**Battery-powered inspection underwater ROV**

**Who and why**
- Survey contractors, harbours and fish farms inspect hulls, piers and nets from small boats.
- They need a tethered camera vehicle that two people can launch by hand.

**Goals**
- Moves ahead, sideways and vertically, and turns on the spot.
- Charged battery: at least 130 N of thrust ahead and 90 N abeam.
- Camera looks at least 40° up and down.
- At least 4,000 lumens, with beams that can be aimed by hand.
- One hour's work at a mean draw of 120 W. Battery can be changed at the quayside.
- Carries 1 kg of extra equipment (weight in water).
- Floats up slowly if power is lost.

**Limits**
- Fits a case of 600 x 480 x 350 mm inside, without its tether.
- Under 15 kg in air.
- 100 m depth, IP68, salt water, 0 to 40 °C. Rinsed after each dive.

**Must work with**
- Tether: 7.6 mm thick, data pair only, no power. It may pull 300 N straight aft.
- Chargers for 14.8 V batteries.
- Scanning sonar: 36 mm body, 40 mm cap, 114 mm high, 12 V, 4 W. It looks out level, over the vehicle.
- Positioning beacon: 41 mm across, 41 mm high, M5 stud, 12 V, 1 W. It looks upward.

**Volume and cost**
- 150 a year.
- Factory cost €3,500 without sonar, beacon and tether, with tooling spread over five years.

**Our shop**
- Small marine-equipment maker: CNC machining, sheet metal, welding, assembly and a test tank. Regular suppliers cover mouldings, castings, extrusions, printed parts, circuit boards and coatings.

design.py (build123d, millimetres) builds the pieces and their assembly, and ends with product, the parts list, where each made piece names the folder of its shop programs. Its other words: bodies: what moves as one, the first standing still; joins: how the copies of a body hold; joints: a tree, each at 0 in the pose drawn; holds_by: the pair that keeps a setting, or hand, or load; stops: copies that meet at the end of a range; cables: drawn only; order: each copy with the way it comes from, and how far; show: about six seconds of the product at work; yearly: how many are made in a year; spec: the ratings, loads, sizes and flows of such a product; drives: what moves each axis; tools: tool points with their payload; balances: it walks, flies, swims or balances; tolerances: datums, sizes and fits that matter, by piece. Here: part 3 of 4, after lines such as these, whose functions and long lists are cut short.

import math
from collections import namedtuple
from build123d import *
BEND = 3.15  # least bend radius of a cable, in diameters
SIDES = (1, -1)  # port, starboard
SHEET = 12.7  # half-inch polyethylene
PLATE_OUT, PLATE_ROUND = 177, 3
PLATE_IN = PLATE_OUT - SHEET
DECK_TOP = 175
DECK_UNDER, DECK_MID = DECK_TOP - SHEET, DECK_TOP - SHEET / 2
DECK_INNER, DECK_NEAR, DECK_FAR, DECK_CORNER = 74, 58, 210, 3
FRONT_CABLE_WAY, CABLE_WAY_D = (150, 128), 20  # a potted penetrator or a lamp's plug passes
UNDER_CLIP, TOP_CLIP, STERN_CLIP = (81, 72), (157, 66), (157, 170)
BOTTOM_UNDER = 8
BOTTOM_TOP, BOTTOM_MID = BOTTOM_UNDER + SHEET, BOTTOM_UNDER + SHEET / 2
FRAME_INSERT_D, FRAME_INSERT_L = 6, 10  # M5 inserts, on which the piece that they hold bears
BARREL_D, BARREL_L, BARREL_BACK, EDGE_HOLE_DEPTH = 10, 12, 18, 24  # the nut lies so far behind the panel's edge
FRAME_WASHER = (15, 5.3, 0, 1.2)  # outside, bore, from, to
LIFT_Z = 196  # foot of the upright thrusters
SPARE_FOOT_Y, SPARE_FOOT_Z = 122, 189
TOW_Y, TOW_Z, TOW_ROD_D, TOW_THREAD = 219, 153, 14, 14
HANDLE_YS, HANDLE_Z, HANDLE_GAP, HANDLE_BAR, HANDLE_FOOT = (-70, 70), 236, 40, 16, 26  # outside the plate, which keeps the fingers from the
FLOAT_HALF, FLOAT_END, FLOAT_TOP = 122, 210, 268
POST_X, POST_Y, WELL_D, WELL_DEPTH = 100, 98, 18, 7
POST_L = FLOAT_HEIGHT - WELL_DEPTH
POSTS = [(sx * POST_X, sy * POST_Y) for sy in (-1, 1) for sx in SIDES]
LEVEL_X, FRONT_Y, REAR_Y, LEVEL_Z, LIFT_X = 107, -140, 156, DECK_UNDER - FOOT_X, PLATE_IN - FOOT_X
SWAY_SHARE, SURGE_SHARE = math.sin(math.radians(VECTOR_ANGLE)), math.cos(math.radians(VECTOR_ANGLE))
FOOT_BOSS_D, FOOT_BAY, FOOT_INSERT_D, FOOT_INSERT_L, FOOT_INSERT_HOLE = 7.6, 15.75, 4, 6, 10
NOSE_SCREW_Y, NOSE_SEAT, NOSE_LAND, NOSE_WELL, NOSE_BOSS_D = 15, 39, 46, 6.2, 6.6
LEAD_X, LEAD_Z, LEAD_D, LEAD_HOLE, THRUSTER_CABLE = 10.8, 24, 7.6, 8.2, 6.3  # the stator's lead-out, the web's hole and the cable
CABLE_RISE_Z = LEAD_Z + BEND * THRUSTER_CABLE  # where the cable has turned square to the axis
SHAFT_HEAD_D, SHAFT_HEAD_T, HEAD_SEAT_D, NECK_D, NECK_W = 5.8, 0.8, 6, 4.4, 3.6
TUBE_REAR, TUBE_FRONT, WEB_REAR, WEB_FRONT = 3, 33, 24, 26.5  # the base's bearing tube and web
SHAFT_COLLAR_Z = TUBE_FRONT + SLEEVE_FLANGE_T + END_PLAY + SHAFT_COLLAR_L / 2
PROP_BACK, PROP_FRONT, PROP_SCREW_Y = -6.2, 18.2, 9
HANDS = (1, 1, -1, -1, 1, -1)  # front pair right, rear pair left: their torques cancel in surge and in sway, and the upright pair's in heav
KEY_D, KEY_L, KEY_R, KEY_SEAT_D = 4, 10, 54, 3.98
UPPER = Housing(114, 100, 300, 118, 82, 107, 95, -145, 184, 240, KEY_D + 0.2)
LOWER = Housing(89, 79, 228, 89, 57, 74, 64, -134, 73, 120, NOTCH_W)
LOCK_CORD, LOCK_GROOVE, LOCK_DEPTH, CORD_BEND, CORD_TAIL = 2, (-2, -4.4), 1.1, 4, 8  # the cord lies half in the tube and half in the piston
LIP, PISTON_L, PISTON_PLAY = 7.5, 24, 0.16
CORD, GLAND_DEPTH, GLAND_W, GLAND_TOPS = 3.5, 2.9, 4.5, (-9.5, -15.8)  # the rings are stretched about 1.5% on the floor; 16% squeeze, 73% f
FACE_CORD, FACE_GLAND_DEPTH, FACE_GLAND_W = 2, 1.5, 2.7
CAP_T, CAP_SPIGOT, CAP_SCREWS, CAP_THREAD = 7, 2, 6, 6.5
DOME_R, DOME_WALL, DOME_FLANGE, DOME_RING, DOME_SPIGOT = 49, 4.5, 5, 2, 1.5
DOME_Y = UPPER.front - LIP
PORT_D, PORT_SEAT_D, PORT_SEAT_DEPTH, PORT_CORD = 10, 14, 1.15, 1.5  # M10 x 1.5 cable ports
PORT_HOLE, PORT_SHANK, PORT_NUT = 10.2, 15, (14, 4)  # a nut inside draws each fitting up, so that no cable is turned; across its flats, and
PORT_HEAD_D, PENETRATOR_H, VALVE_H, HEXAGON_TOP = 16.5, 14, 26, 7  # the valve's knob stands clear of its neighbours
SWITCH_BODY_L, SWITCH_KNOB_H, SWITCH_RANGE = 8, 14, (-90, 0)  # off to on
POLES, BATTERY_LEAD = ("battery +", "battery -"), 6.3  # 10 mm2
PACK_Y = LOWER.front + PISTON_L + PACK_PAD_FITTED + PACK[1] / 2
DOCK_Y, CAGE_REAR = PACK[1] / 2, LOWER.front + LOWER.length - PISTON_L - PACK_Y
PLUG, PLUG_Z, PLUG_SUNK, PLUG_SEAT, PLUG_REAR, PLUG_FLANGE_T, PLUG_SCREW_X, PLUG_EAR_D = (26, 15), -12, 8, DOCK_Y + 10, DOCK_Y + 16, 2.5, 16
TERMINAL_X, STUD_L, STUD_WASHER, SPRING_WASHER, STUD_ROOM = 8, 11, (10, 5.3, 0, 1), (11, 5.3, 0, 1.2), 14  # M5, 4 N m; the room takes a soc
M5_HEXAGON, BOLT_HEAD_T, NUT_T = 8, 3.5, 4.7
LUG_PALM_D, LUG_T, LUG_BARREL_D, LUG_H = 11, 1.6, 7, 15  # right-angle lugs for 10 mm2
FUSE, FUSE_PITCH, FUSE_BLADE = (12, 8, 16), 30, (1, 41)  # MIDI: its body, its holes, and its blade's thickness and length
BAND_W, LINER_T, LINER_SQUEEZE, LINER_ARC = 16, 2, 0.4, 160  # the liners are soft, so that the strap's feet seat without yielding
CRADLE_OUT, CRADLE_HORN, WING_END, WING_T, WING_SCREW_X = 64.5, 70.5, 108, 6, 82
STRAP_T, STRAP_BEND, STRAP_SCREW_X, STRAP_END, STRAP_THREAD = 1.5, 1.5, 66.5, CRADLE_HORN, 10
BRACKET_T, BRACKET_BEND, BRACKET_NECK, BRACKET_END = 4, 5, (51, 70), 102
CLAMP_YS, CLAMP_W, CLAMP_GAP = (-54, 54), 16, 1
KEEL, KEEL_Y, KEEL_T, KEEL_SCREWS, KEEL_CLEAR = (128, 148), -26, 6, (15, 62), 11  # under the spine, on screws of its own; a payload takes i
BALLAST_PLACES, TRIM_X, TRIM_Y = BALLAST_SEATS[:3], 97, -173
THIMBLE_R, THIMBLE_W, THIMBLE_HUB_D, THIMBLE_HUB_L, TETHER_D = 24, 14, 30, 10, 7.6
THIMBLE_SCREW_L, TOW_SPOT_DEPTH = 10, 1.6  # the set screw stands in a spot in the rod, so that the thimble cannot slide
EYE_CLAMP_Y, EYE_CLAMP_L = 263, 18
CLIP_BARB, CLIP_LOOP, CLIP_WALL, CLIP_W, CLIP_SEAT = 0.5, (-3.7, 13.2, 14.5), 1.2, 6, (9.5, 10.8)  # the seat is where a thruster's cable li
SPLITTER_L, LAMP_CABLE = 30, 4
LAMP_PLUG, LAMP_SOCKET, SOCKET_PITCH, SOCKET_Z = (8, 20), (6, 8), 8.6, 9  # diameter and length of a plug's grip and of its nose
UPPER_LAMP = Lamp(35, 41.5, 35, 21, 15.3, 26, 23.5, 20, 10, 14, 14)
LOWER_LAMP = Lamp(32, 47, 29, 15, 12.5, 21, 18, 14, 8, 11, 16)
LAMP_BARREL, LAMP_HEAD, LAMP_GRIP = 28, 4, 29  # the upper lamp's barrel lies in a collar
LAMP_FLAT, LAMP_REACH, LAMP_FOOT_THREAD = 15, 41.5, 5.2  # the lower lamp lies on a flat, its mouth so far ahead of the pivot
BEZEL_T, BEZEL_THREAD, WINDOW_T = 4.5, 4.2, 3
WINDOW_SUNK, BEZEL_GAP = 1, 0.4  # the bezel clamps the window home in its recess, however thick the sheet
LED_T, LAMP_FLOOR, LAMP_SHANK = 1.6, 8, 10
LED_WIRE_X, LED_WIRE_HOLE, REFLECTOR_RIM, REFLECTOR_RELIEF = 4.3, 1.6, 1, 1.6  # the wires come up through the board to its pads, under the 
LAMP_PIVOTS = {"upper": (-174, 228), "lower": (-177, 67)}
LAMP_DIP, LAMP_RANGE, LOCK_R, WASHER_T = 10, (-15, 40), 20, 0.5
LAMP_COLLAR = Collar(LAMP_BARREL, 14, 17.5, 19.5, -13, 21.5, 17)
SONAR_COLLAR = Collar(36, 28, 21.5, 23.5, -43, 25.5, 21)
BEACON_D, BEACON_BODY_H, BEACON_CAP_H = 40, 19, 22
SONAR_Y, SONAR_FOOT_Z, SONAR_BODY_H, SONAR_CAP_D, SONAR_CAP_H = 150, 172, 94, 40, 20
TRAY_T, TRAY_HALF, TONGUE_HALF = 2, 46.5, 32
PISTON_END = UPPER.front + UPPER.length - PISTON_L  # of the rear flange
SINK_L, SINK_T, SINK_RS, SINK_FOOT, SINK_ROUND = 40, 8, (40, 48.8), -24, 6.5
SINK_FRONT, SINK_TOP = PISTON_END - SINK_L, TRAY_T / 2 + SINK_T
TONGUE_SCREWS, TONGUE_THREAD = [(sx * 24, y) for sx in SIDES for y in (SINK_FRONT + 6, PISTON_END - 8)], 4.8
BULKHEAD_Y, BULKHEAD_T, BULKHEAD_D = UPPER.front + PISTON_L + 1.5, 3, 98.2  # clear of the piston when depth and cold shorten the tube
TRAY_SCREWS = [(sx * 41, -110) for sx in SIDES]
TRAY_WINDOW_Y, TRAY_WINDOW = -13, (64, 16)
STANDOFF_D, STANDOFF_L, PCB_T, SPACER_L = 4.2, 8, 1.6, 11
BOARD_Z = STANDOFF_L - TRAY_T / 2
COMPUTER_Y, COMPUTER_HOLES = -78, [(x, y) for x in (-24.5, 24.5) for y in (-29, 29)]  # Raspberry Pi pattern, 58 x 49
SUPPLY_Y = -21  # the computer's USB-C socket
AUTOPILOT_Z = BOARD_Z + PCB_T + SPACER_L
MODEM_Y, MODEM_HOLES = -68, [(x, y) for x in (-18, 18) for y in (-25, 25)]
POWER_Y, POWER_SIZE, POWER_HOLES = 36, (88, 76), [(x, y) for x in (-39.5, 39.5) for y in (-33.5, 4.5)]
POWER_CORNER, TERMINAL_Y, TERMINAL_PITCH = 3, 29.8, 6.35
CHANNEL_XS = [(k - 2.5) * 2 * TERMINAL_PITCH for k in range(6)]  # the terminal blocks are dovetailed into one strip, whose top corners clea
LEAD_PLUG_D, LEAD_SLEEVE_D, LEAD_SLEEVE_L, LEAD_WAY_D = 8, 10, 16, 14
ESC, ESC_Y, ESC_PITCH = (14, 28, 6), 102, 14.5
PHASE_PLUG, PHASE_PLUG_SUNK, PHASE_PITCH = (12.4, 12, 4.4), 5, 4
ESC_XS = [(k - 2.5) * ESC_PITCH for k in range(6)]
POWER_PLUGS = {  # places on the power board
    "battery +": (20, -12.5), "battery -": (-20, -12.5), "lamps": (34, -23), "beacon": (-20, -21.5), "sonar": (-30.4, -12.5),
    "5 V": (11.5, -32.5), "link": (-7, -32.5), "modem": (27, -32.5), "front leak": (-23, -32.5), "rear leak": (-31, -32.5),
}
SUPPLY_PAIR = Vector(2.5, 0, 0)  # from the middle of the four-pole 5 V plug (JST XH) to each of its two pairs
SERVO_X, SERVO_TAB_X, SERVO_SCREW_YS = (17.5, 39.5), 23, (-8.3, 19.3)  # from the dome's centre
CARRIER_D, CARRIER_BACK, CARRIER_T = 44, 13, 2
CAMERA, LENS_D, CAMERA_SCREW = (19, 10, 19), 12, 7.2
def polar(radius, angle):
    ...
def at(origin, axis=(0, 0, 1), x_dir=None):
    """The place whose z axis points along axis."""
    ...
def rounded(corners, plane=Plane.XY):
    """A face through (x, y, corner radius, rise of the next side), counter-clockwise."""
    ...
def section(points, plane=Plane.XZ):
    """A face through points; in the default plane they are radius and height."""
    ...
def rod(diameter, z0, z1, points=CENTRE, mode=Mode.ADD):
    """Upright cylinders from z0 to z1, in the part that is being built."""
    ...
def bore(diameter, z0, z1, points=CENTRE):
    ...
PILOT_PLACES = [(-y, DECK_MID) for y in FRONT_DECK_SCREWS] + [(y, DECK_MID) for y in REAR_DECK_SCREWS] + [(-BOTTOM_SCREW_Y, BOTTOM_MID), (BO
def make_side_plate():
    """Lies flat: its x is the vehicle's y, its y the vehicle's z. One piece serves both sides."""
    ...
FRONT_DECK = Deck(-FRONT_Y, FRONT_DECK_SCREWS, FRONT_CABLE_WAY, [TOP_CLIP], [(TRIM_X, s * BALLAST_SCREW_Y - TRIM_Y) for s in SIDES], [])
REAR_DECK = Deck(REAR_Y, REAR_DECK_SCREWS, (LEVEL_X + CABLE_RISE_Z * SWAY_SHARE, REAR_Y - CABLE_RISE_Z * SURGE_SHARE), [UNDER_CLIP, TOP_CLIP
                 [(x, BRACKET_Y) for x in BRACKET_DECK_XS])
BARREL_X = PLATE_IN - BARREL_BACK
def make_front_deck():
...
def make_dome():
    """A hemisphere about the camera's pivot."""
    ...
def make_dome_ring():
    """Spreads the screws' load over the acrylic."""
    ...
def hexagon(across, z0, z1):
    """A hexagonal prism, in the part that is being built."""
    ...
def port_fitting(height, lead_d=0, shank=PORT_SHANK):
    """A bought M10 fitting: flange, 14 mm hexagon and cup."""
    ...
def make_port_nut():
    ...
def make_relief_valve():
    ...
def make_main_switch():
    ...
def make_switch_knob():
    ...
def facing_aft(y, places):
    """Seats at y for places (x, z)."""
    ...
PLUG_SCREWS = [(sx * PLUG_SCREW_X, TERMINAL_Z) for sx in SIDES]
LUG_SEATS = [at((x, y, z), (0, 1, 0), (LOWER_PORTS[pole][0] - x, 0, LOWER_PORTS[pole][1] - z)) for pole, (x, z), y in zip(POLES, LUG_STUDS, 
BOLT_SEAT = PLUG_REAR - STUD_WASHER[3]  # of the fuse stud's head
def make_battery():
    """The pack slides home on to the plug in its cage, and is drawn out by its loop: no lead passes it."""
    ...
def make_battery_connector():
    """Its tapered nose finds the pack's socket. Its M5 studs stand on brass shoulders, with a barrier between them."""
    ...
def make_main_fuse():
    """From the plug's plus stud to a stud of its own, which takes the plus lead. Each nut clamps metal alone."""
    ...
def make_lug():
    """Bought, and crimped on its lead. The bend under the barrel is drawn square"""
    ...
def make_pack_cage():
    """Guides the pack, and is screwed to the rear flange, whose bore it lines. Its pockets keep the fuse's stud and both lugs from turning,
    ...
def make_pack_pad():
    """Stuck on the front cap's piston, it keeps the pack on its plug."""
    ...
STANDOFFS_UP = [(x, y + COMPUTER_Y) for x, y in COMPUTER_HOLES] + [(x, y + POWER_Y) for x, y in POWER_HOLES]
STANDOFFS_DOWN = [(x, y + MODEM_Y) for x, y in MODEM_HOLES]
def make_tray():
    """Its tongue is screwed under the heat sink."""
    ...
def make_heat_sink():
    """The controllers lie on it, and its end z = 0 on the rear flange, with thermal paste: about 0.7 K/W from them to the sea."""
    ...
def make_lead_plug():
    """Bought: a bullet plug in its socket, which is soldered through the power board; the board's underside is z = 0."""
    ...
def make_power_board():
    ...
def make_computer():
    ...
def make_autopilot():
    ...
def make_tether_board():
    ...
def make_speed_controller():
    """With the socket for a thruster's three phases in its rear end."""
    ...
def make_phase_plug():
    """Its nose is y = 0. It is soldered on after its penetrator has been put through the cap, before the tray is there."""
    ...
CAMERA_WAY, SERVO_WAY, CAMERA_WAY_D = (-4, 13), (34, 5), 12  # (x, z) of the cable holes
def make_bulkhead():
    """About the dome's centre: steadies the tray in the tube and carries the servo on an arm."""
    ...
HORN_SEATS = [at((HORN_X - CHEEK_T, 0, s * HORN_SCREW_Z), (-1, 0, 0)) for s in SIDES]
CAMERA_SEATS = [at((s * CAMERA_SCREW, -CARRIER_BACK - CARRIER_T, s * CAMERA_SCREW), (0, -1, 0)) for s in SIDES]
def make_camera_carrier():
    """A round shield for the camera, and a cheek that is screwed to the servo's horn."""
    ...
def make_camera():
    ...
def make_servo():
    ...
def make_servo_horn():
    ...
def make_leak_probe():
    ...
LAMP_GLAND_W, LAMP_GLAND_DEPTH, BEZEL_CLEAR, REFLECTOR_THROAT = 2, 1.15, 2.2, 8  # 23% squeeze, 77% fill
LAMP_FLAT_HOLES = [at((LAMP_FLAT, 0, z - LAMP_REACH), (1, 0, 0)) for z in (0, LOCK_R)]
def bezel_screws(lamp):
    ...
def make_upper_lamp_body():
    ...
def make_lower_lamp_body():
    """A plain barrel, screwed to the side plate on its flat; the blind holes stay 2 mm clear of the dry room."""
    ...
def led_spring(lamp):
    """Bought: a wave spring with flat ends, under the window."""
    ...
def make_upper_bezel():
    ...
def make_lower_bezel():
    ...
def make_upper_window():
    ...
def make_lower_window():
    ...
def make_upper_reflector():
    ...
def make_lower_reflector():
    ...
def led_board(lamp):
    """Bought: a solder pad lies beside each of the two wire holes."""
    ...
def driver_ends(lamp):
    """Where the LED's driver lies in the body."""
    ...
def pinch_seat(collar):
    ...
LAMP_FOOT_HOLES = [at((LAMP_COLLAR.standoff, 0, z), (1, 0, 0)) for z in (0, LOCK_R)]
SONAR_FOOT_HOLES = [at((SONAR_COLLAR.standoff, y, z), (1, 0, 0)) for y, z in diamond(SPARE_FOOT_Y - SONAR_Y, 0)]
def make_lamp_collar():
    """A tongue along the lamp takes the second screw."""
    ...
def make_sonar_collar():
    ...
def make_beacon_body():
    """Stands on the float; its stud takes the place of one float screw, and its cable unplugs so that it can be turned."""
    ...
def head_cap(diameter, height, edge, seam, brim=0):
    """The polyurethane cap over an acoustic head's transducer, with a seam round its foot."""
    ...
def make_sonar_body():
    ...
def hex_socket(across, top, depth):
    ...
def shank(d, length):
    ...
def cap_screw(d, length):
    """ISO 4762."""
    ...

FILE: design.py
def button_screw(d, length):
    """ISO 7380."""
    head, key = {3: (5.7, 2), 4: (7.6, 2.5), 5: (9.5, 3)}[d]
    high = 0.55 * d
    crown = [(d / 2, 0, 0, 0), (head / 2, 0, 0, 0), (head / 2, 0.15 * high, 0, 0.1 * d), (0.2 * head, high, 0, 0), (0, high, 0, 0)]
    with BuildPart() as screw:
        revolve(rounded([(*point, 0, 0) for point in shank(d, length)] + crown, Plane.XZ), Axis.Z)
        hex_socket(key, high, 0.6 * high)
    return screw.part


def tapping_screw(d, length):
    """Pan head, for plastics."""
    head, high = 1.9 * d, 0.83 * d
    with BuildPart() as screw:
        revolve(section([(0, -length), (0.1 * d, -length), (d / 2, 0.8 * d - length), (d / 2, 0), (head / 2, 0), (head / 2, 0.58 * high), (0.33 * head, high), (0, high)]), Axis.Z)
        hex_socket(0.6 * d, high, 0.5 * high)
    return screw.part


def countersunk_screw(d, length, head):
    with BuildPart() as screw:
        revolve(section(shank(d, length) + [(d / 2, (d - head) / 2), (head / 2, 0), (0, 0)]), Axis.Z)
        hex_socket(0.6 * d, 0, 0.4 * d)
    return screw.part


def set_screw(d, length):
    """ISO 4026."""
    with BuildPart() as screw:
        revolve(section(shank(d, length) + [(d / 2, 0), (0, 0)]), Axis.Z)
        hex_socket(d / 2, 0, 0.4 * length)
    return screw.part


def hexagon_bolt(length):
    """ISO 4017, M5."""
    with BuildPart() as bolt:
        revolve(section(shank(5, length) + [(2.5, 0), (0, 0)]), Axis.Z)
        hexagon(M5_HEXAGON, 0, BOLT_HEAD_T)
    return bolt.part


def hexagon_nut():
    """ISO 4032, M5."""
    with BuildPart() as nut:
        hexagon(M5_HEXAGON, 0, NUT_T)
        bore(5, 0, NUT_T)
    return nut.part


def dowel_pin(d, length):
    """ISO 2338."""
    with BuildPart() as pin:
        rod(d, 0, length)
        chamfer(pin.edges().filter_by(GeomType.CIRCLE), 0.1 * d)
    return pin.part


def ring(outside, inside, z0, z1):
    """A washer, insert, spacer, band or plain disc."""
    with BuildPart() as part:
        rod(outside, z0, z1)
        if inside:
            bore(inside, z0, z1)
    return part.part


def o_ring(inside, cord):
    with BuildPart() as seal:
        Torus((inside + cord) / 2, cord / 2)
    return seal.part


def piston_seal(housing):
    """As fitted, stretched on its gland's floor. It is bought with the bore's size outside."""
    return o_ring(housing.bore - 2 * GLAND_DEPTH, CORD)


# ================================================================ where the pieces go
UP, DOWN, AFT, AHEAD, PORT, STARBOARD = (0, 0, 1), (0, 0, -1), (0, 1, 0), (0, -1, 0), (1, 0, 0), (-1, 0, 0)
FLIP = Rot(180, 0, 0)

PLATES = [at((x, 0, 0), PORT, AFT) for x in (PLATE_IN, -PLATE_OUT)]
FRONT_DECKS = [Pos(0, 0, DECK_MID) * turn for turn in (Rot(180, 0, 0), Rot(0, 0, 180))]
REAR_DECKS = [Pos(0, 0, DECK_MID) * turn for turn in (Rot(0, 0, 0), Rot(0, 180, 0))]
FRAME_WASHERS = [at((sx * PLATE_OUT, y, z), (sx, 0, 0)) for sx in SIDES for y, z in PILOT_PLACES]
TOW_WASHERS = [at((sx * PLATE_OUT, TOW_Y, TOW_Z), (sx, 0, 0)) for sx in SIDES]
ON_WASHER = Pos(0, 0, FRAME_WASHER[3])
PILOTS = [at((sx * PLATE_IN, y, z), (sx, 0, 0)) for sx in SIDES for y, z in PILOT_PLACES]
BARREL_NUTS = [at((sx * BARREL_X, y, z), UP, (sx, 0, 0)) for sx in SIDES for y, z in PILOT_PLACES]
HANDLES = [at((sx * PLATE_OUT, 0, HANDLE_Z + sx * SHEET / 2), (0, 0, -sx), AFT) for sx in SIDES]
HANDLE_WASHERS = [at((sx * PLATE_IN, y, HANDLE_Z), (-sx, 0, 0)) for sx in SIDES for y in HANDLE_YS]
HANDLE_NUTS = [at((sx * (PLATE_OUT + BARREL_BACK), y, HANDLE_Z), UP, (-sx, 0, 0)) for sx in SIDES for y in HANDLE_YS]
BRACKETS = Pos(0, CAP_Y, UPPER.axis_z)
BRACKET_INSERTS = [at((sx * x, y, DECK_UNDER), DOWN) for sx in SIDES for x, y in REAR_DECK.bracket_screws]
BRACKET_SCREWS = [BRACKETS * seat for seat in facing_aft(BRACKET_T, BRACKET_THREADS)]
WING_INSERTS = [at((math.copysign(WING_SCREW_X, x), y, DECK_UNDER), DOWN) for x, y in POSTS]
WING_SCREWS = [place * Pos(0, 0, WING_T) for place in WING_INSERTS]
POST_SCREWS = [at((x, y, DECK_UNDER - WING_T), DOWN) for x, y in POSTS]
BEACON_POST = POSTS[1]
FLOAT_WASHERS = [Pos(x, y, DECK_TOP + POST_L) for x, y in POSTS if (x, y) != BEACON_POST]
CRADLES = [at((0, y + BAND_W / 2, UPPER.axis_z), AHEAD, PORT) for y in (-POST_Y, POST_Y)]
LINERS = [cradle * Rot(0, 0, middle - LINER_ARC / 2) for middle in (270, 90) for cradle in CRADLES]  # in the cradles, then in the straps
STRAP_SCREWS = [cradle * seat * Pos(0, 0, STRAP_T) for cradle in CRADLES for seat in STRAP_HOLES]
CLAMPS = [at((0, y + CLAMP_W / 2, LOWER.axis_z), AHEAD, PORT) for y in CLAMP_YS]
CLAMP_SCREWS = [clamp * seat for clamp in CLAMPS for seat in CLAMP_HOLES]
SADDLE_SCREWS = [at((x, y, BOTTOM_UNDER), DOWN) for x, y in SADDLE_HOLES]
KEEL_PLACE, KEEL_INSERTS = Pos(0, 0, BOTTOM_UNDER - KEEL_T), [at((x, y, BOTTOM_UNDER), DOWN) for x, y in KEEL_HOLES]
BALLAST_SCREWS = [at((x, y, BOTTOM_UNDER), DOWN) for x, y in BALLAST_HOLES[:2 * len(BALLAST_PLACES)]] + [at((x, -y, DECK_UNDER), DOWN) for x, y in FRONT_DECK.trim_screws]
THIMBLE = at((0, TOW_Y, TOW_Z), PORT, AFT)
UNDER_CLIPS = [at((sx * UNDER_CLIP[0], UNDER_CLIP[1], DECK_UNDER), DOWN, (-sx, 0, 0)) for sx in SIDES]
FRONT_CLIPS, REAR_CLIPS, STERN_CLIPS = ([at((sx * x, sy * y, DECK_TOP), UP, (-sx, 0, 0)) for sx in SIDES] for sy, (x, y) in ((-1, TOP_CLIP), (1, TOP_CLIP), (1, STERN_CLIP)))
LAMP_PLUGS = [STERN_CLIPS[0] * seat for seat in LAMP_SOCKETS]

# Four level thrusters in a diamond, noses outward, and two upright ones, noses up.
THRUSTER_NAMES = ["front port", "front starboard", "rear port", "rear starboard", "upright port", "upright starboard"]
THRUSTERS = ([at((sx * LEVEL_X, y, LEVEL_Z), (sx * SWAY_SHARE, math.copysign(SURGE_SHARE, -y), 0), UP) for y in (FRONT_Y, REAR_Y) for sx in SIDES]
             + [at((sx * LIFT_X, 0, LIFT_Z), UP, (sx, 0, 0)) for sx in SIDES])
SLEEVES = [Pos(0, 0, TUBE_FRONT), Pos(0, 0, TUBE_REAR) * FLIP]
SHAFT_COLLAR = Pos(0, 0, SHAFT_COLLAR_Z) * Rot(0, 0, 180)
COLLAR_SET_SCREW = SHAFT_COLLAR * at((NECK_D / 2 + 3, 0, 0), PORT)
NOSE_SEATS = [Pos(x, y, NOSE_SEAT) for x, y in NOSE_SCREWS]
PROP_SEATS = [Pos(x, y, PROP_BACK) * FLIP for x, y in PROP_SCREWS]
FOOT_SCREWS = [seat * Pos(0, 0, SHEET) for seat in FOOT_SEATS]


def tube_ends(housing):
    """The front and the rear end, each with z outward."""
    return [at((0, housing.front, housing.axis_z), AHEAD, PORT), at((0, housing.front + housing.length, housing.axis_z), AFT, PORT)]


UPPER_ENDS, LOWER_ENDS = tube_ends(UPPER), tube_ends(LOWER)
UPPER_TUBE, LOWER_TUBE = (ends[0] * FLIP * Rot(0, 0, -housing.cord_angle) for ends, housing in ((UPPER_ENDS, UPPER), (LOWER_ENDS, LOWER)))
UPPER_CORDS, LOWER_CORDS = ([end * Pos(0, 0, sum(LOCK_GROOVE) / 2) * Rot(0, 0, s * housing.cord_angle) for end, s in zip(ends, SIDES)] for ends, housing in ((UPPER_ENDS, UPPER), (LOWER_ENDS, LOWER)))
GLANDS = [Pos(0, 0, top - GLAND_W / 2) for top in GLAND_TOPS]
FACE_GLAND = Pos(0, 0, LIP - FACE_GLAND_DEPTH / 2)
DOME, UPPER_CAP, LOWER_CAP = (end * Pos(0, 0, LIP) for end in (*UPPER_ENDS, LOWER_ENDS[1]))
CAP_SEATS = [cap * Pos(x, y, CAP_T) for cap, housing in ((DOME, UPPER), (UPPER_CAP, UPPER), (LOWER_CAP, LOWER)) for x, y in cap_screws(housing)]
UPPER_SEATS = {name: UPPER_CAP * Pos(x, -z, CAP_T) for name, (x, z) in UPPER_PORTS.items()}
LOWER_SEATS = {name: LOWER_CAP * Pos(x, -z, CAP_T) for name, (x, z) in LOWER_PORTS.items()}
PACK_PLACE = Pos(0, PACK_Y, LOWER.axis_z)
CAGE_SEATS = [PACK_PLACE * seat * FLIP for seat in facing_aft(DOCK_Y, CAGE_SCREWS)]
PLUG_SEATS = [PACK_PLACE * seat for seat in facing_aft(PLUG_SEAT + PLUG_FLANGE_T, PLUG_SCREWS)]
FUSE_BOLT = PACK_PLACE * at((FUSE_STUD[0], BOLT_SEAT, FUSE_STUD[1]), AHEAD, PORT)
LUGS = [PACK_PLACE * seat for seat in LUG_SEATS]
TERMINAL_SEATS = [PACK_PLACE * facing_aft(PLUG_REAR + FUSE_BLADE[0], TERMINALS)[0]] + [lug * Pos(0, 0, LUG_T) for lug in LUGS]

TRAY = Pos(0, 0, UPPER.axis_z)
PIVOT = Pos(0, DOME_Y, UPPER.axis_z)
COMPUTER, AUTOPILOT, POWER_BOARD = TRAY * Pos(0, COMPUTER_Y, BOARD_Z), TRAY * Pos(0, COMPUTER_Y, AUTOPILOT_Z), TRAY * Pos(0, POWER_Y, BOARD_Z)
TETHER_BOARD = TRAY * at((0, MODEM_Y, -BOARD_Z), DOWN, STARBOARD)
STANDOFFS = [TRAY * Pos(x, y, -TRAY_T / 2) for x, y in STANDOFFS_UP] + [TRAY * Pos(x, y, TRAY_T / 2) * FLIP for x, y in STANDOFFS_DOWN]
BOARD_SCREWS = [POWER_BOARD * Pos(x, y, PCB_T) for x, y in POWER_HOLES] + [TETHER_BOARD * Pos(x, y, PCB_T) for x, y in MODEM_HOLES]
SINK = TRAY * at((0, PISTON_END, 0), AHEAD, PORT)
CONTROLLERS = [TRAY * Pos(x, ESC_Y, SINK_TOP) for x in ESC_XS]
PHASE_PLUGS = [place * Pos(0, ESC[1] / 2 - PHASE_PLUG_SUNK, ESC[2] / 2) for place in CONTROLLERS]
LEAD_PLUGS = [POWER_BOARD * Pos(*POWER_PLUGS[pole]) for pole in POLES]
SERVO_SCREWS = [PIVOT * at((SERVO_TAB_X - 2, y, 0), STARBOARD) for y in SERVO_SCREW_YS]
LEAK_PROBES = [TRAY * at((0, BULKHEAD_Y + BULKHEAD_T, -43), AFT, PORT), TRAY * at((0, PISTON_END, -45), AHEAD, PORT)]

# The upper lamps hang in collars inside the plates; the slimmer lower ones lie on the plates' outer faces.
BEAM = Vector(0, -math.cos(math.radians(LAMP_DIP)), -math.sin(math.radians(LAMP_DIP)))
LAMP_NAMES = [f"{level} {side} lamp" for level in ("upper", "lower") for side in ("port", "starboard")]
LAMP_SIZES = [UPPER_LAMP] * 2 + [LOWER_LAMP] * 2
LAMP_AXES = ([Vector(sx * (PLATE_IN - LAMP_COLLAR.standoff), *LAMP_PIVOTS["upper"]) for sx in SIDES]
             + [Vector(sx * (PLATE_OUT + LAMP_FLAT), *LAMP_PIVOTS["lower"]) for sx in SIDES])
LAMP_COLLARS = [at(pivot, BEAM, (sx, 0, 0)) for pivot, sx in zip(LAMP_AXES[:2], SIDES)]
UPPER_LAMPS = [collar * Pos(0, 0, LAMP_GRIP) for collar in LAMP_COLLARS]
LOWER_LAMPS = [at(pivot + BEAM * LAMP_REACH, BEAM, (-sx, 0, 0)) for pivot, sx in zip(LAMP_AXES[2:], SIDES)]
LAMPS = UPPER_LAMPS + LOWER_LAMPS
LAMP_PORTS = [place * Pos(0, 0, -lamp.length) * FLIP for place, lamp in zip(LAMPS, LAMP_SIZES)]
BEZEL_SEATS = [place * Pos(x, y, BEZEL_T) for place, lamp in zip(LAMPS, LAMP_SIZES) for x, y in bezel_screws(lamp)]
LAMP_GLAND = Pos(0, 0, -WINDOW_SUNK - LAMP_GLAND_DEPTH / 2)
BEACON = Pos(*BEACON_POST, FLOAT_TOP)
SONAR_X = -PLATE_OUT - SONAR_COLLAR.standoff
SONAR, SONAR_CLAMP = Pos(SONAR_X, SONAR_Y, SONAR_FOOT_Z), Pos(SONAR_X, SONAR_Y, SPARE_FOOT_Z)
PINCH_SCREWS = [collar * pinch_seat(LAMP_COLLAR) for collar in LAMP_COLLARS] + [SONAR_CLAMP * pinch_seat(SONAR_COLLAR)]
COLLAR_WASHERS = [place * seat * Pos(0, 0, SHEET) for places, seats in ((LAMP_COLLARS, LAMP_FOOT_HOLES), (LOWER_LAMPS, LAMP_FLAT_HOLES), ([SONAR_CLAMP], SONAR_FOOT_HOLES))
                  for place in places for seat in seats]

PENETRATORS = [seat for name, seat in UPPER_SEATS.items() if name not in ("depth", "valve", *POLES)]
LEAD_GLANDS = [seats[pole] for seats in (UPPER_SEATS, LOWER_SEATS) for pole in POLES]
# Each valve opens at 55 kPa, which is 430 N on an upper piston and 270 N on a lower one: the locking cords bear that with under 2 MPa. The vacuum is only for the leak test.
VALVES = [UPPER_SEATS["valve"], LOWER_SEATS["valve"]]
CAP_PORTS = [*UPPER_SEATS.values(), *LOWER_SEATS.values()]


def each(frames, *places):
    """Every place in every frame."""
    return [frame * place for frame in frames for place in places]


def laid(places, piece):
    return [place * piece for place in places]


if __name__ == "__main__":
    assembly = Compound(children=[
        *laid(PLATES, make_side_plate()),  # Side plate
        *laid(HANDLES, make_handle()),  # Handle
        *laid(FRONT_DECKS, make_front_deck()),  # Front deck
        *laid(REAR_DECKS, make_rear_deck()),  # Rear deck
        Pos(0, 0, BOTTOM_UNDER) * make_bottom_panel(),  # Bottom panel-1
        *laid(PILOTS, make_pilot_sleeve()),  # Pilot sleeve
        *laid(BARREL_NUTS + HANDLE_NUTS, make_barrel_nut()),  # Barrel nut
        *laid(FRAME_WASHERS + TOW_WASHERS + HANDLE_WASHERS, ring(*FRAME_WASHER)),  # Frame washer
        *laid(each(FRAME_WASHERS + HANDLE_WASHERS, ON_WASHER), button_screw(5, 35)),  # Panel screw, thread lock
        *laid(WING_INSERTS + KEEL_INSERTS + BRACKET_INSERTS, ring(FRAME_INSERT_D, 5, -FRAME_INSERT_L, 0)),  # Frame insert
        *laid(SADDLE_SCREWS + each(TOW_WASHERS, ON_WASHER), button_screw(5, 25)),  # Frame screw, thread lock
        *laid(CRADLES, make_cradle()),  # Cradle
        *laid(CRADLES, make_strap()),  # Strap
        *laid(LINERS, make_liner()),  # Rubber liner
        BRACKETS * make_port_cap_bracket(),  # Port cap bracket-1
        BRACKETS * make_starboard_cap_bracket(),  # Starboard cap bracket-1
        *laid(STRAP_SCREWS + BRACKET_SCREWS, button_screw(4, 10)),  # Strap screw
        *laid(WING_SCREWS + each(FLOAT_WASHERS, ON_WASHER) + each(BRACKET_INSERTS, Pos(0, 0, BRACKET_T)), button_screw(5, 16)),  # Short frame screw
        *laid(POST_SCREWS, button_screw(5, 30)),  # Long frame screw
        *laid([Pos(x, y, DECK_TOP) for x, y in POSTS], make_float_post()),  # Float post
        Pos(0, 0, DECK_TOP) * make_float_cover(),  # Float cover-1
        *laid(FLOAT_WASHERS, ring(*FRAME_WASHER)),  # Float washer
        *laid(CLAMPS, make_battery_saddle()),  # Battery saddle
        *laid(CLAMPS, make_battery_clamp()),  # Battery clamp
        *laid(CLAMP_SCREWS, cap_screw(4, 25)),  # Clamp screw
        *laid([Pos(x, y, BOTTOM_TOP) for x, y in BALLAST_PLACES] + [Pos(TRIM_X, TRIM_Y, DECK_TOP)], make_ballast()),  # Ballast
        KEEL_PLACE * make_keel_weight(),  # Keel weight-1
        *laid(each([KEEL_PLACE], *KEEL_SEATS), countersunk_screw(5, 16, 11.2)),  # Keel screw
        *laid(BALLAST_SCREWS, button_screw(5, 20)),  # Ballast screw, thread lock
        at((-PLATE_IN, TOW_Y, TOW_Z), PORT, AFT) * make_tow_rod(),  # Tow rod-1
        THIMBLE * make_thimble(),  # Thimble-1
        THIMBLE * THIMBLE_SCREW * set_screw(4, THIMBLE_SCREW_L),  # Thimble set screw-1
        at((0, EYE_CLAMP_Y, TOW_Z), AFT, PORT) * make_eye_clamp(),  # Tether clamp-1
        *laid(FRONT_CLIPS + REAR_CLIPS + STERN_CLIPS + UNDER_CLIPS, make_cable_clip()),  # Cable clip
        STERN_CLIPS[0] * make_lamp_splitter(),  # Lamp splitter-1
        *laid(LAMP_PLUGS, make_lamp_plug()),  # Lamp plug

        *laid(THRUSTERS, make_duct()),  # Duct
        *laid(THRUSTERS, make_motor_base()),  # Motor base
        *laid(THRUSTERS, make_nose_cone()),  # Nose cone
        *laid([place for place, hand in zip(THRUSTERS, HANDS) if hand > 0], make_right_propeller()),  # Right propeller
        *laid([place for place, hand in zip(THRUSTERS, HANDS) if hand < 0], make_left_propeller()),  # Left propeller
        *laid(THRUSTERS, make_stator()),  # Thruster stator
        *laid(THRUSTERS, make_magnet_ring()),  # Thruster rotor
        *laid(THRUSTERS, make_rotor_hub()),  # Rotor hub
        *laid(THRUSTERS, make_shaft()),  # Shaft
        *laid(each(THRUSTERS, *SLEEVES), make_sleeve()),  # Sleeve bearing
        *laid(each(THRUSTERS, SHAFT_COLLAR), make_shaft_collar()),  # Shaft collar
        *laid(each(THRUSTERS, COLLAR_SET_SCREW), set_screw(3, 3)),  # Collar set screw, nylon patch
        *laid(each(THRUSTERS, *PROP_SEATS) + [TRAY * Pos(x, y, -TRAY_T / 2) * FLIP for x, y in TONGUE_SCREWS], button_screw(3, 6)),  # Short screw, nylon patch
        *laid(each(THRUSTERS, *NOSE_SEATS), tapping_screw(2.9, 13)),  # Nose screw
        *laid(each(THRUSTERS, *ARM_SCREW_SEATS), countersunk_screw(2.5, 8, 4.7)),  # Arm screw
        *laid(each(THRUSTERS, *FOOT_SEATS), ring(FOOT_INSERT_D, 3, -FOOT_INSERT_L, 0)),  # Foot insert
        *laid(each(THRUSTERS, *FOOT_SCREWS), button_screw(3, 18)),  # Foot screw, nylon patch

        UPPER_TUBE * make_upper_tube(),  # Upper tube-1
        UPPER_ENDS[0] * make_dome_flange(),  # Dome flange-1
        UPPER_ENDS[1] * make_upper_flange(),  # Upper flange-1
        UPPER_ENDS[1] * Pos(*KEY_PLACE, LIP - KEY_L) * dowel_pin(KEY_D, KEY_L),  # Key pin-1
        *laid(UPPER_CORDS, lock_cord(UPPER)),  # Upper locking cord
        *laid(each(UPPER_ENDS, *GLANDS), piston_seal(UPPER)),  # Upper piston seal
        *laid(each(UPPER_ENDS, FACE_GLAND), o_ring(UPPER.seal_circle - FACE_CORD, FACE_CORD)),  # Upper face seal
        DOME * make_dome(),  # Dome-1
        DOME * Pos(0, 0, DOME_FLANGE) * make_dome_ring(),  # Dome ring-1
        UPPER_CAP * make_upper_cap(),  # Upper cap-1
        LOWER_TUBE * make_battery_tube(),  # Battery tube-1
        *laid(LOWER_CORDS, lock_cord(LOWER)),  # Lower locking cord
        LOWER_ENDS[0] * make_battery_plug(),  # Battery front cap-1
        LOWER_ENDS[1] * make_battery_flange(),  # Battery flange-1
        *laid(each(LOWER_ENDS, *GLANDS), piston_seal(LOWER)),  # Lower piston seal
        LOWER_ENDS[1] * FACE_GLAND * o_ring(LOWER.seal_circle - FACE_CORD, FACE_CORD),  # Lower face seal-1
        LOWER_CAP * make_battery_cap(),  # Battery cap-1
        *laid(CAP_SEATS + PINCH_SCREWS, cap_screw(3, 12)),  # Cap screw
        *laid(PENETRATORS, port_fitting(PENETRATOR_H)),  # Penetrator
        *laid(LEAD_GLANDS, port_fitting(PENETRATOR_H, BATTERY_LEAD)),  # Lead gland
        UPPER_SEATS["depth"] * port_fitting(9),  # Depth sensor-1
        *laid(VALVES, make_relief_valve()),  # Relief valve
        LOWER_SEATS["switch"] * make_main_switch(),  # Main switch-1
        LOWER_SEATS["switch"] * make_switch_knob(),  # Switch knob-1
        *laid(each(CAP_PORTS + LAMP_PORTS, Pos(0, 0, -PORT_SEAT_DEPTH / 2)), o_ring(PORT_D, PORT_CORD)),  # Port seal
        *laid(each(CAP_PORTS, Pos(0, 0, -CAP_T - CAP_SPIGOT) * FLIP), make_port_nut()),  # Port nut
        PACK_PLACE * make_battery(),  # Battery-1
        PACK_PLACE * make_pack_cage(),  # Pack cage-1
        *laid(CAGE_SEATS, cap_screw(3, 20)),  # Cage screw
        PACK_PLACE * make_battery_connector(),  # Battery connector-1
        PACK_PLACE * make_main_fuse(),  # Main fuse-1
        FUSE_BOLT * hexagon_bolt(12),  # Fuse stud-1

        FUSE_BOLT * FLIP * ring(*STUD_WASHER),  # Stud washer-1
        *laid(LUGS, make_lug()),  # Cable lug
        *laid(TERMINAL_SEATS, ring(*SPRING_WASHER)),  # Terminal washer
        *laid(each(TERMINAL_SEATS, Pos(0, 0, SPRING_WASHER[3])), hexagon_nut()),  # Terminal nut
        LOWER_ENDS[0] * Pos(0, 0, -PISTON_L) * FLIP * make_pack_pad(),  # Pack pad-1

        SINK * make_heat_sink(),  # Heat sink-1
        *laid([SINK * Pos(x, z, SINK_L) for x, z in SINK_SCREWS], cap_screw(3, 45)),  # Sink screw
        TRAY * make_tray(),  # Tray-1
        *laid(STANDOFFS, ring(STANDOFF_D, 2.5, 0, STANDOFF_L)),  # Standoff
        COMPUTER * make_computer(),  # Computer-1
        *laid([COMPUTER * Pos(x, y, PCB_T) for x, y in COMPUTER_HOLES], ring(5, 2.7, 0, SPACER_L)),  # Spacer
        AUTOPILOT * make_autopilot(),  # Autopilot-1
        *laid([AUTOPILOT * Pos(x, y, PCB_T) for x, y in COMPUTER_HOLES], cap_screw(2.5, 20)),  # Stack screw
        POWER_BOARD * make_power_board(),  # Power board-1
        TETHER_BOARD * make_tether_board(),  # Tether board-1
        *laid(BOARD_SCREWS, cap_screw(2.5, 6)),  # Board screw
        *laid(LEAD_PLUGS, make_lead_plug()),  # Lead plug
        *laid(CONTROLLERS, make_speed_controller()),  # Speed controller
        *laid(PHASE_PLUGS, make_phase_plug()),  # Phase plug
        *laid(LEAK_PROBES, make_leak_probe()),  # Leak probe
        PIVOT * make_bulkhead(),  # Bulkhead-1
        *laid([TRAY * Pos(x, y, TRAY_T / 2) for x, y in TRAY_SCREWS] + PLUG_SEATS, tapping_screw(2.9, 9.5)),  # Tray screw
        PIVOT * make_servo(),  # Tilt servo-1
        PIVOT * make_servo_horn(),  # Servo horn-1
        *laid(SERVO_SCREWS, tapping_screw(2.2, 6.5)),  # Servo screw
        PIVOT * make_camera_carrier(),  # Camera carrier-1
        PIVOT * make_camera(),  # Camera-1
        *laid(each([PIVOT], *HORN_SEATS, *CAMERA_SEATS), cap_screw(2, 5)),  # Camera screw

        *laid(UPPER_LAMPS, make_upper_lamp_body()),  # Upper lamp body
        *laid(UPPER_LAMPS, ring(UPPER_LAMP.driver_bore - 0.2, 0, *driver_ends(UPPER_LAMP))),  # Upper LED driver
        *laid(each(UPPER_LAMPS, Pos(0, 0, -UPPER_LAMP.led_seat)), led_board(UPPER_LAMP)),  # Upper LED
        *laid(each(UPPER_LAMPS, Pos(0, 0, LED_T - UPPER_LAMP.led_seat)), make_upper_reflector()),  # Upper reflector
        *laid(each(UPPER_LAMPS, Pos(0, 0, -WINDOW_SUNK)), led_spring(UPPER_LAMP)),  # Upper wave spring
        *laid(each(UPPER_LAMPS, LAMP_GLAND), o_ring(UPPER_LAMP.seal_d - PORT_CORD, PORT_CORD)),  # Upper lamp seal
        *laid(each(UPPER_LAMPS, Pos(0, 0, -WINDOW_SUNK)), make_upper_window()),  # Upper lamp window
        *laid(UPPER_LAMPS, make_upper_bezel()),  # Upper bezel
        *laid(LOWER_LAMPS, make_lower_lamp_body()),  # Lower lamp body
        *laid(LOWER_LAMPS, ring(LOWER_LAMP.driver_bore - 0.2, 0, *driver_ends(LOWER_LAMP))),  # Lower LED driver
        *laid(each(LOWER_LAMPS, Pos(0, 0, -LOWER_LAMP.led_seat)), led_board(LOWER_LAMP)),  # Lower LED
        *laid(each(LOWER_LAMPS, Pos(0, 0, LED_T - LOWER_LAMP.led_seat)), make_lower_reflector()),  # Lower reflector
        *laid(each(LOWER_LAMPS, Pos(0, 0, -WINDOW_SUNK)), led_spring(LOWER_LAMP)),  # Lower wave spring
        *laid(each(LOWER_LAMPS, LAMP_GLAND), o_ring(LOWER_LAMP.seal_d - PORT_CORD, PORT_CORD)),  # Lower lamp seal
        *laid(each(LOWER_LAMPS, Pos(0, 0, -WINDOW_SUNK)), make_lower_window()),  # Lower lamp window
        *laid(LOWER_LAMPS, make_lower_bezel()),  # Lower bezel
        *laid(BEZEL_SEATS, cap_screw(2, 8)),  # Bezel screw
        *laid(LAMP_PORTS, port_fitting(PENETRATOR_H, shank=LAMP_SHANK)),  # Lamp gland
        *laid(LAMP_COLLARS, make_lamp_collar()),  # Lamp collar
        *laid(COLLAR_WASHERS, ring(7, 3.2, 0, WASHER_T)),  # Collar washer
        *laid(each(COLLAR_WASHERS, Pos(0, 0, WASHER_T)), ring(7, 3.2, 0, WASHER_T)),  # Wave washer
        *laid(each(COLLAR_WASHERS, Pos(0, 0, 2 * WASHER_T)), button_screw(3, 18)),  # Collar screw
        BEACON * make_beacon_body(),  # Beacon body-1
        BEACON * Pos(0, 0, BEACON_BODY_H) * head_cap(BEACON_D - 1, BEACON_CAP_H, 4, 6, 4.5),  # Beacon cap-1
        SONAR * make_sonar_body(),  # Sonar body-1
        SONAR * Pos(0, 0, SONAR_BODY_H) * head_cap(SONAR_CAP_D, SONAR_CAP_H, 2, 2),  # Sonar cap-1
        SONAR_CLAMP * make_sonar_collar(),  # Sonar collar-1
    ])


# ================================================================ cables
# A jacketed cable is one line for all its cores. It runs on through its penetrator's potting, but is drawn to each face of it
# Between the clips the cables are tied to each other and to the frame; these ties and the small plugs on boards and heads are left out
BLACK, RED, WHITE, YELLOW = "black rubber", "red plastic", "white plastic", "yellow plastic"


def spot(place, x=0, y=0, z=0):
    return (place * Pos(x, y, z)).position


def way(place, x=0, y=0, z=1):
    return tuple(spot(place, x, y, z) - place.position)


def bent(d, corners):
    """Points and directions along straight runs between corners, each corner rounded."""
    points = [Vector(corner) for corner in corners]
    ways = [(b - a).normalized() for a, b in zip(points, points[1:])]
    stops = []
    for corner, before, after in zip(points[1:], ways, ways[1:]):
        half = math.radians(before.get_angle(after)) / 2
        back = BEND * d * math.tan(half)
        stops += [(corner - before * back, before), (corner + after * back, after)]
    start = [] if stops and (stops[0][0] - points[0]).length < 0.01 else [(points[0], ways[0])]
    return start + stops + [(points[-1], ways[-1])]


def cable(d, stops, finish=BLACK, first="frame", last="frame", between="frame"):
    bodies = [first] + [between] * (len(stops) - 2) + [last]
    return {"d": d, "finish": finish, "through": [[body, tuple(Vector(point)), tuple(Vector(heading))] for body, (point, heading) in zip(bodies, stops)]}


def lead(d, corners, finish=BLACK):
    return cable(d, bent(d, corners), finish)


def pair(corners):
    """A red and a black core, side by side."""
    return [lead(1.5, [corner + Vector(0.8, 0.8, 0) * s for corner in corners], colour) for s, colour in ((1, RED), (-1, BLACK))]


def wet(name, y=None):
    """A port's outer end, or the point at y behind it."""
    end = spot(UPPER_SEATS[name], z=PENETRATOR_H)
    return Vector(end.X, y or end.Y, end.Z)


def dry(name, y=None):
    """A port's inner end, or the point at y ahead of it."""
    end = spot(UPPER_SEATS[name], z=-PORT_SHANK)
    return Vector(end.X, y or end.Y, end.Z)


def inside(x, y, z):
    return spot(TRAY, x, y, z)


def socket(name, z=BOARD_Z + PCB_T + 7):
    """A plug on the power board, or the point at height z over it."""
    x, y = POWER_PLUGS[name]
    return inside(x, y + POWER_Y, z)


def to_autopilot(name):
    return [socket(name), socket(name, 26.5), inside(POWER_PLUGS[name][0], HEADER_Y, 26.5)]


def thruster_cable(k):
    """Out of the lead-out along the axis, and in an arc through the nose cone's notch."""
    place, name, sx = THRUSTERS[k], f"thruster {k + 1}", SIDES[k % 2]
    start, rise, under = spot(place, LEAD_X, 0, LEAD_Z), spot(place, LEAD_X, 0, CABLE_RISE_Z), spot(UNDER_CLIPS[k % 2], CLIP_SEAT[0], 0, CLIP_SEAT[1])
    if k < 2:  # under the deck, then aft through its clip
        run = [spot(place, LEAD_X, 0, 39.5), spot(place, 47.7, 0, 49), (sx * 116, -72, 158), (under.X, -46, under.Z), (under.X, 206, under.Z), wet(name, 206)]
    elif k < 4:  # up through the deck, and round the float's stern
        run = [rise, (rise.X, rise.Y, 196), (rise.X, 220, 196), wet(name, 220)]
    else:  # over the duct's lip and down behind it
        run = [spot(place, LEAD_X, 0, 37.5), (sx * 153, 0, 245.5), (sx * 156, 31, 244), (sx * 138, 58, 228), (sx * 143, 80, 202), (sx * 143, 222, 202), wet(name, 222)]
    return lead(THRUSTER_CABLE, [start, *run, wet(name)])


LANES, LANE_Z, STERN_YS, STERN_Z = (158.4, 154.2, 150), DECK_TOP + 3.4, (240, 235.5, 231), 184  # of the thin cables along each side plate, and across the stern


def along_deck(x):
    """Forward through the clips, and under an upright thruster's foot."""
    return [(x, y, z) for y, z in ((DECK_NEAR, LANE_Z), (DECK_NEAR - 20, DECK_TOP), (20 - DECK_NEAR, DECK_TOP), (-DECK_NEAR, LANE_Z))]


def lamp_cable(k):
    """From its plug in the splitter to lamp k. The lamp is built on this cable; the plug goes through the deck afterwards."""
    sx, lane, plug, end = SIDES[k % 2], 1 - k // 2, spot(LAMP_PLUGS[k], z=LAMP_PLUG[1]), spot(LAMP_PORTS[k], z=PENETRATOR_H)
    x, leg, drop = sx * LANES[lane], sx * (PLATE_IN + SHEET / 2), (sx * 154, -FRONT_CABLE_WAY[1])
    if sx > 0:
        start = [plug, plug - Vector(0, 10, 0), (x, plug.Y - 35, LANE_Z)]
    else:
        start = [plug, (plug.X, STERN_YS[lane], plug.Z), (x, STERN_YS[lane], plug.Z), (x, STERN_CLIP[1] + CLIP_W, LANE_Z)]
    if k < 2:
        last = [(x, -100, LANE_Z), (x, -104, 215), end - BEAM * 24]
    else:
        last = [(x, -106, LANE_Z), (*drop, LANE_Z), (*drop, 152), (leg, -120, 134), (leg, -140, 100), end - BEAM * 24]
    return cable(LAMP_CABLE, bent(LAMP_CABLE, start + along_deck(x) + last + [end]), last=LAMP_NAMES[k])


def lamp_wires(k):
    """Plus, minus and the dimming pulse from the gland to the driver; plus and minus from there through the LED's board."""
    hop = lambda x, z0, z1, colour: cable(1.2, [(spot(LAMPS[k], x, 0, z), BEAM) for z in (z0, z1)], colour, LAMP_NAMES[k], LAMP_NAMES[k])
    lamp = LAMP_SIZES[k]
    rear, front = driver_ends(lamp)
    return ([hop(x, LAMP_SHANK - lamp.length, rear, colour) for x, colour in ((1.3, RED), (-1.3, BLACK), (0, YELLOW))]
            + [hop(s * LED_WIRE_X, front, LED_T - lamp.led_seat, colour) for s, colour in zip(SIDES, (RED, BLACK))])


def battery_lead(pole, lug, plug, slant):
    """From its lug straight into the gland, and through both caps to the power board. Until the glands are tightened, the battery cap slides along it."""
    low_in, low_out = (spot(LOWER_SEATS[pole], z=z) for z in (-PORT_SHANK, PENETRATOR_H))
    rise, end, turn = low_out + Vector(0, 20, 0), spot(plug, z=-LEAD_SLEEVE_L), wet(pole).Y + 20
    under = end - Vector(0, 0, 21)
    return cable(BATTERY_LEAD, [(spot(lug, LUG_REACH, 0, LUG_H), AFT), (low_in, AFT),
                                *bent(BATTERY_LEAD, [low_out, rise, (rise.X, rise.Y + slant, 112), (wet(pole).X * 1.1, turn, 112), wet(pole, turn), wet(pole)]),
                                *bent(BATTERY_LEAD, [dry(pole), dry(pole, 120), under, end])])


def switch_wire(s):
    """From a signal pin of the battery's plug, over the barrier, to the side of the main switch."""
    pin, switch = spot(PACK_PLACE, -4.5 + 1.5 * s, PLUG_REAR, PLUG_Z + PLUG[1] / 2 - 1.5), spot(LOWER_SEATS["switch"], z=-PORT_SHANK - SWITCH_BODY_L / 2 - 1.5 * s)
    turn = Vector(pin.X, switch.Y, pin.Z)
    return lead(1.2, [pin, turn, switch + (turn - switch).normalized() * 4], WHITE)


def controller_wires(k, thruster):
    """Supply from the power board's terminals in 2.5 mm2, pulses from the autopilot, and the thruster's three cores of 1.5 mm2."""
    x, front, mid, top = ESC_XS[k], ESC_Y - ESC[1] / 2, SINK_TOP + ESC[2] / 2, SINK_TOP + ESC[2]
    terminal_y = POWER_Y + POWER_SIZE[1] / 2 - 1
    jog = [(CHANNEL_XS[k], terminal_y), (CHANNEL_XS[k], terminal_y + 3.5), (x, front - 3.5), (x, front)]
    supply = [lead(3.6, [inside(u + s * TERMINAL_PITCH / 2, y, mid) for u, y in jog], colour) for s, colour in ((1, RED), (-1, BLACK))]
    pulses = lead(1.2, [inside(x, front + 4, top), inside(x, front + 4, 30), inside(x * 0.45, 40, 31), inside(x * 0.45, HEADER_Y, 31)], WHITE)
    phases = []
    for n, (u, v), colour in zip((-1, 0, 1), ((-1.1, -0.7), (0, 1.3), (1.1, -0.7)), ("blue plastic", "green plastic", WHITE)):
        pin = spot(PHASE_PLUGS[k], n * PHASE_PITCH, PHASE_PLUG[1])
        over_sink = inside(0.93 * pin.X, PISTON_END, mid)
        phases.append(cable(2.2, [(pin, AFT), (over_sink, (-0.013 * pin.X, 1, 0)), (dry(f"thruster {thruster}") + Vector(u, 0, v), AFT)], colour))
    return supply + [pulses] + phases


def tether():
    """From its port in a slack loop, round the thimble and away to the surface; the clamp shuts the eye."""
    side = TETHER_D / 2
    eye = [(Vector(0, TOW_Y + y, TOW_Z + z), (0, -z, y)) for y, z in (polar(THIMBLE_R, angle) for angle in (50, 115, 180, 245, 310))]
    loop = bent(TETHER_D, [wet("tether"), wet("tether", 260), (0, 300, 208), (0, 335, 208), (0, 335, TOW_Z + side), (0, EYE_CLAMP_Y, TOW_Z + side)])
    return cable(TETHER_D, loop + eye + [((0, EYE_CLAMP_Y, TOW_Z - side), AFT), ((0, 400, TOW_Z - side), AFT)], YELLOW)


HEADER_Y, WINDOW_LANE = COMPUTER_Y + 30, TRAY_WINDOW_Y + 2
MODEM_END = MODEM_Y + 29
CABLES = [
    tether(),
    *[thruster_cable(k) for k in range(6)],
    *[battery_lead(*ends) for ends in zip(POLES, LUGS, LEAD_PLUGS, (30, 0))], *map(switch_wire, SIDES),
    *[wire for k, thruster in enumerate((4, 2, 6, 5, 1, 3)) for wire in controller_wires(k, thruster)],
    lead(LAMP_CABLE, [wet("lamps"), wet("lamps", STERN_YS[2]), (STERN_CLIP[0] - SPLITTER_MIDDLE, STERN_YS[2], LANE_Z), (STERN_CLIP[0] - SPLITTER_MIDDLE, STERN_CLIP[1] + SPLITTER_L / 2, LANE_Z)]),
    *map(lamp_cable, range(4)), *[wire for k in range(4) for wire in lamp_wires(k)],
    lead(4, [spot(BEACON, -BEACON_D / 2, 0, 5), spot(BEACON, -35, 0, 5), (-LANES[2], -POST_Y, LANE_Z), *reversed(along_deck(-LANES[2])), (-LANES[2], STERN_CLIP[1] + CLIP_W, LANE_Z),
             (-LANES[2], STERN_YS[2], STERN_Z), wet("beacon", STERN_YS[2]), wet("beacon")]),
    lead(4, [spot(SONAR, SONAR_COLLAR.bore / 2, 0, 50), spot(SONAR, 48, 0, 50), (-152, 246, 190), (-60, 246, 175), wet("sonar", 246), wet("sonar")]),
    *[lead(2.5, [dry(name), dry(name, 148), inside(x, 126, 26), socket(name, 26) + Vector(0, 30, 0), socket(name, 26), socket(name)]) for name, x in (("lamps", 14), ("beacon", -2), ("sonar", -14))],
    lead(2.5, [dry("tether"), dry("tether", 144), inside(0, 144, -14), inside(-7, 0, -14), inside(-11, MODEM_END, -14)], YELLOW),
    lead(3.5, [inside(6.5, MODEM_END, -15.5), inside(6.5, WINDOW_LANE, -15.5), inside(18, WINDOW_LANE, 15.5), inside(18, COMPUTER_Y + 54, 15.5)], "grey plastic"),
    lead(2, [socket("modem"), socket("modem", 24), inside(28, WINDOW_LANE, 24), inside(28, WINDOW_LANE, -28), inside(-6, MODEM_END - 4, -28), inside(-6, MODEM_END - 4, -18.6)], RED),
    *pair([point - SUPPLY_PAIR for point in to_autopilot("5 V")]), lead(2.4, to_autopilot("link"), "grey plastic"),
    *pair([socket("5 V") + SUPPLY_PAIR, socket("5 V", 30) + SUPPLY_PAIR, inside(38, -45, 22), spot(COMPUTER, 38, SUPPLY_Y, 2 * PCB_T), spot(COMPUTER, 27.2, SUPPLY_Y, 2 * PCB_T)]),
    lead(2, [dry("depth"), dry("depth", 100), inside(-14, WINDOW_LANE, -31.5), inside(-14, WINDOW_LANE, 26.5), inside(-14, HEADER_Y, 26.5)]),
    *[lead(1.5, [spot(probe, z=3), spot(probe, z=20), inside(POWER_PLUGS[name][0], WINDOW_LANE, -33), inside(POWER_PLUGS[name][0], WINDOW_LANE, 24), socket(name, 24), socket(name)], WHITE)
      for probe, name in zip(LEAK_PROBES, ("front leak", "rear leak"))],
    lead(1.5, [spot(PIVOT, SERVO_WAY[0], 17, 4), inside(SERVO_WAY[0], -113, 4), inside(30, -113, 31), inside(13.5, -105, 38), inside(13.5, -105, AUTOPILOT_Z + PCB_T + 8)], "orange plastic"),
    cable(2, [(spot(PIVOT, -4, CAMERA[1] - CARRIER_BACK, 0), AFT), (spot(PIVOT, -12, 14, 5), (0, 1, 0.5)), (inside(CAMERA_WAY[0], BULKHEAD_Y, 12), AFT), (inside(CAMERA_WAY[0], COMPUTER_Y - 31, 12), AFT)], first="camera"),
]


# ================================================================ order of assembly
FRAME_SCREW, PANEL_SCREW, BALLAST_SCREW = (f"{name} screw, thread lock" for name in ("Frame", "Panel", "Ballast"))
SET_SCREW, SHORT_SCREW, FOOT_SCREW = (f"{name} screw, nylon patch" for name in ("Collar set", "Short", "Foot"))  # liquid thread lock would crack the polycarbonate


def some(name, *numbers):
    return [f"{name}-{n}" for n in numbers]


def nth(name, k, count=1):
    """The copies that belong to unit k, counted from 0."""
    return some(name, *range(k * count + 1, (k + 1) * count + 1))


def put(copies, heading=None, travel=60):
    return {"put": copies, "from": heading, "travel": travel} if heading else {"put": copies}


def threaded(copy):
    return {"put": [copy], "in_place": "threaded"}


def group(name, steps):
    return {"group": name, "steps": steps}


def driven(copies, seats, travel=30):
    """One step for each screw, along its own axis."""
    return [put([copy], way(seat), travel) for copy, seat in zip(copies, seats)]


PROPELLERS = [f"{'Right' if hand > 0 else 'Left'} propeller-{HANDS[:k + 1].count(hand)}" for k, hand in enumerate(HANDS)]


def thruster_steps(k):
    place = THRUSTERS[k]
    nose, tail = way(place), way(place, z=-1)
    front_sleeve, rear_sleeve = nth("Sleeve bearing", k, 2)
    return group(f"thruster {k + 1}", [
        put(nth("Motor base", k)), put([front_sleeve], nose, 20), put([rear_sleeve], tail, 20), put(nth("Thruster stator", k), tail, 50),
        group(f"rotor {k + 1}", [put(nth("Rotor hub", k)), put(nth("Shaft", k), tail, 50), put(nth("Thruster rotor", k), nose, 50)]),
        put([f"@rotor {k + 1}"], tail, 50), put(nth("Shaft collar", k), nose, 20), *driven(nth(SET_SCREW, k), [place * COLLAR_SET_SCREW]),
        put([PROPELLERS[k]], tail, 40), put(nth(SHORT_SCREW, k, 2), tail, 20), put(nth("Nose cone", k), nose, 20), put(nth("Nose screw", k, 2), nose, 55),
        put(nth("Duct", k), tail, 50), *driven(nth("Arm screw", k, 4), each([place], *ARM_SCREW_SEATS)), put(nth("Foot insert", k, 4), way(place, 1, 0, 0), 20)])


def lamp_stack(k):
    """Lamp k's body, and what goes into it from the front."""
    return [f"{('Upper', 'Lower')[k // 2]} {name}-{k % 2 + 1}" for name in ("lamp body", "LED driver", "LED", "reflector", "wave spring", "lamp seal", "lamp window", "bezel")]


def lamp_steps(k):
    """On the bench: the cable is led through the gland and out of the mouth, soldered to the driver, and drawn back as that goes in; then the gland is tightened."""
    ahead, astern, (body, *stack) = tuple(BEAM), tuple(-BEAM), lamp_stack(k)
    collar = [put(nth("Lamp collar", k), astern), *driven(some("Cap screw", 19 + k), [PINCH_SCREWS[k]])] if k < 2 else []
    return group(LAMP_NAMES[k], [put([body]), put(some("Port seal", 19 + k), astern), put(nth("Lamp gland", k), astern),
                                 *[put([copy], ahead) for copy in stack], put(nth("Bezel screw", k, 4), ahead), *collar])


def collar_steps(unit, k, screws=2):
    """A lamp or the sonar, on its side plate."""
    heading = way(COLLAR_WASHERS[2 * k])
    return [{"put": [f"@{unit}"], "path": [tuple(Vector(heading) * -5), (0, 0, 120) if k != 2 and k != 3 else (0, -80, 0)]}, *[put(some(name, *range(2 * k + 1, 2 * k + 1 + screws)), heading) for name in ("Collar washer", "Wave washer", "Collar screw")]]


def side_steps(k):
    inward, outward = (-SIDES[k], 0, 0), (SIDES[k], 0, 0)
    sonar = [group("sonar", [put(["Sonar body-1", "Sonar cap-1"]), put(["Sonar collar-1"], DOWN), put(["Cap screw-21"], PORT)]), *collar_steps("sonar", 4, len(SONAR_FOOT_HOLES))]
    return group(f"side {k + 1}", [
        put(nth("Side plate", k)), put(nth("Handle", k), outward), put(some("Barrel nut", 13 + 2 * k, 14 + 2 * k), UP),
        put(some("Frame washer", 15 + 2 * k, 16 + 2 * k), inward), put(some(PANEL_SCREW, 13 + 2 * k, 14 + 2 * k), inward),
        thruster_steps(4 + k), put([f"@thruster {5 + k}"], inward), put(nth(FOOT_SCREW, 4 + k, 4), outward),
        lamp_steps(k + 2), *collar_steps(LAMP_NAMES[k + 2], k + 2), *(sonar if k else [])])


def piston_steps(piston, seal, k, inward):
    return [put([piston]), put(nth(seal, k, 2), inward)]


CAMERA_STEPS = group("camera head", [
    put(["Bulkhead-1"]), put(["Leak probe-1"], AFT), put(["Tilt servo-1", "Servo horn-1"], STARBOARD, 100), put(some("Servo screw", 1, 2), STARBOARD, 80),
    put(["Camera carrier-1"], AHEAD), put(some("Camera screw", 1, 2), STARBOARD, 70),
    {"put": ["Camera-1"], "path": [[0, 7, 0], [-70, 0, 0]]}, put(some("Camera screw", 3, 4), AHEAD)])
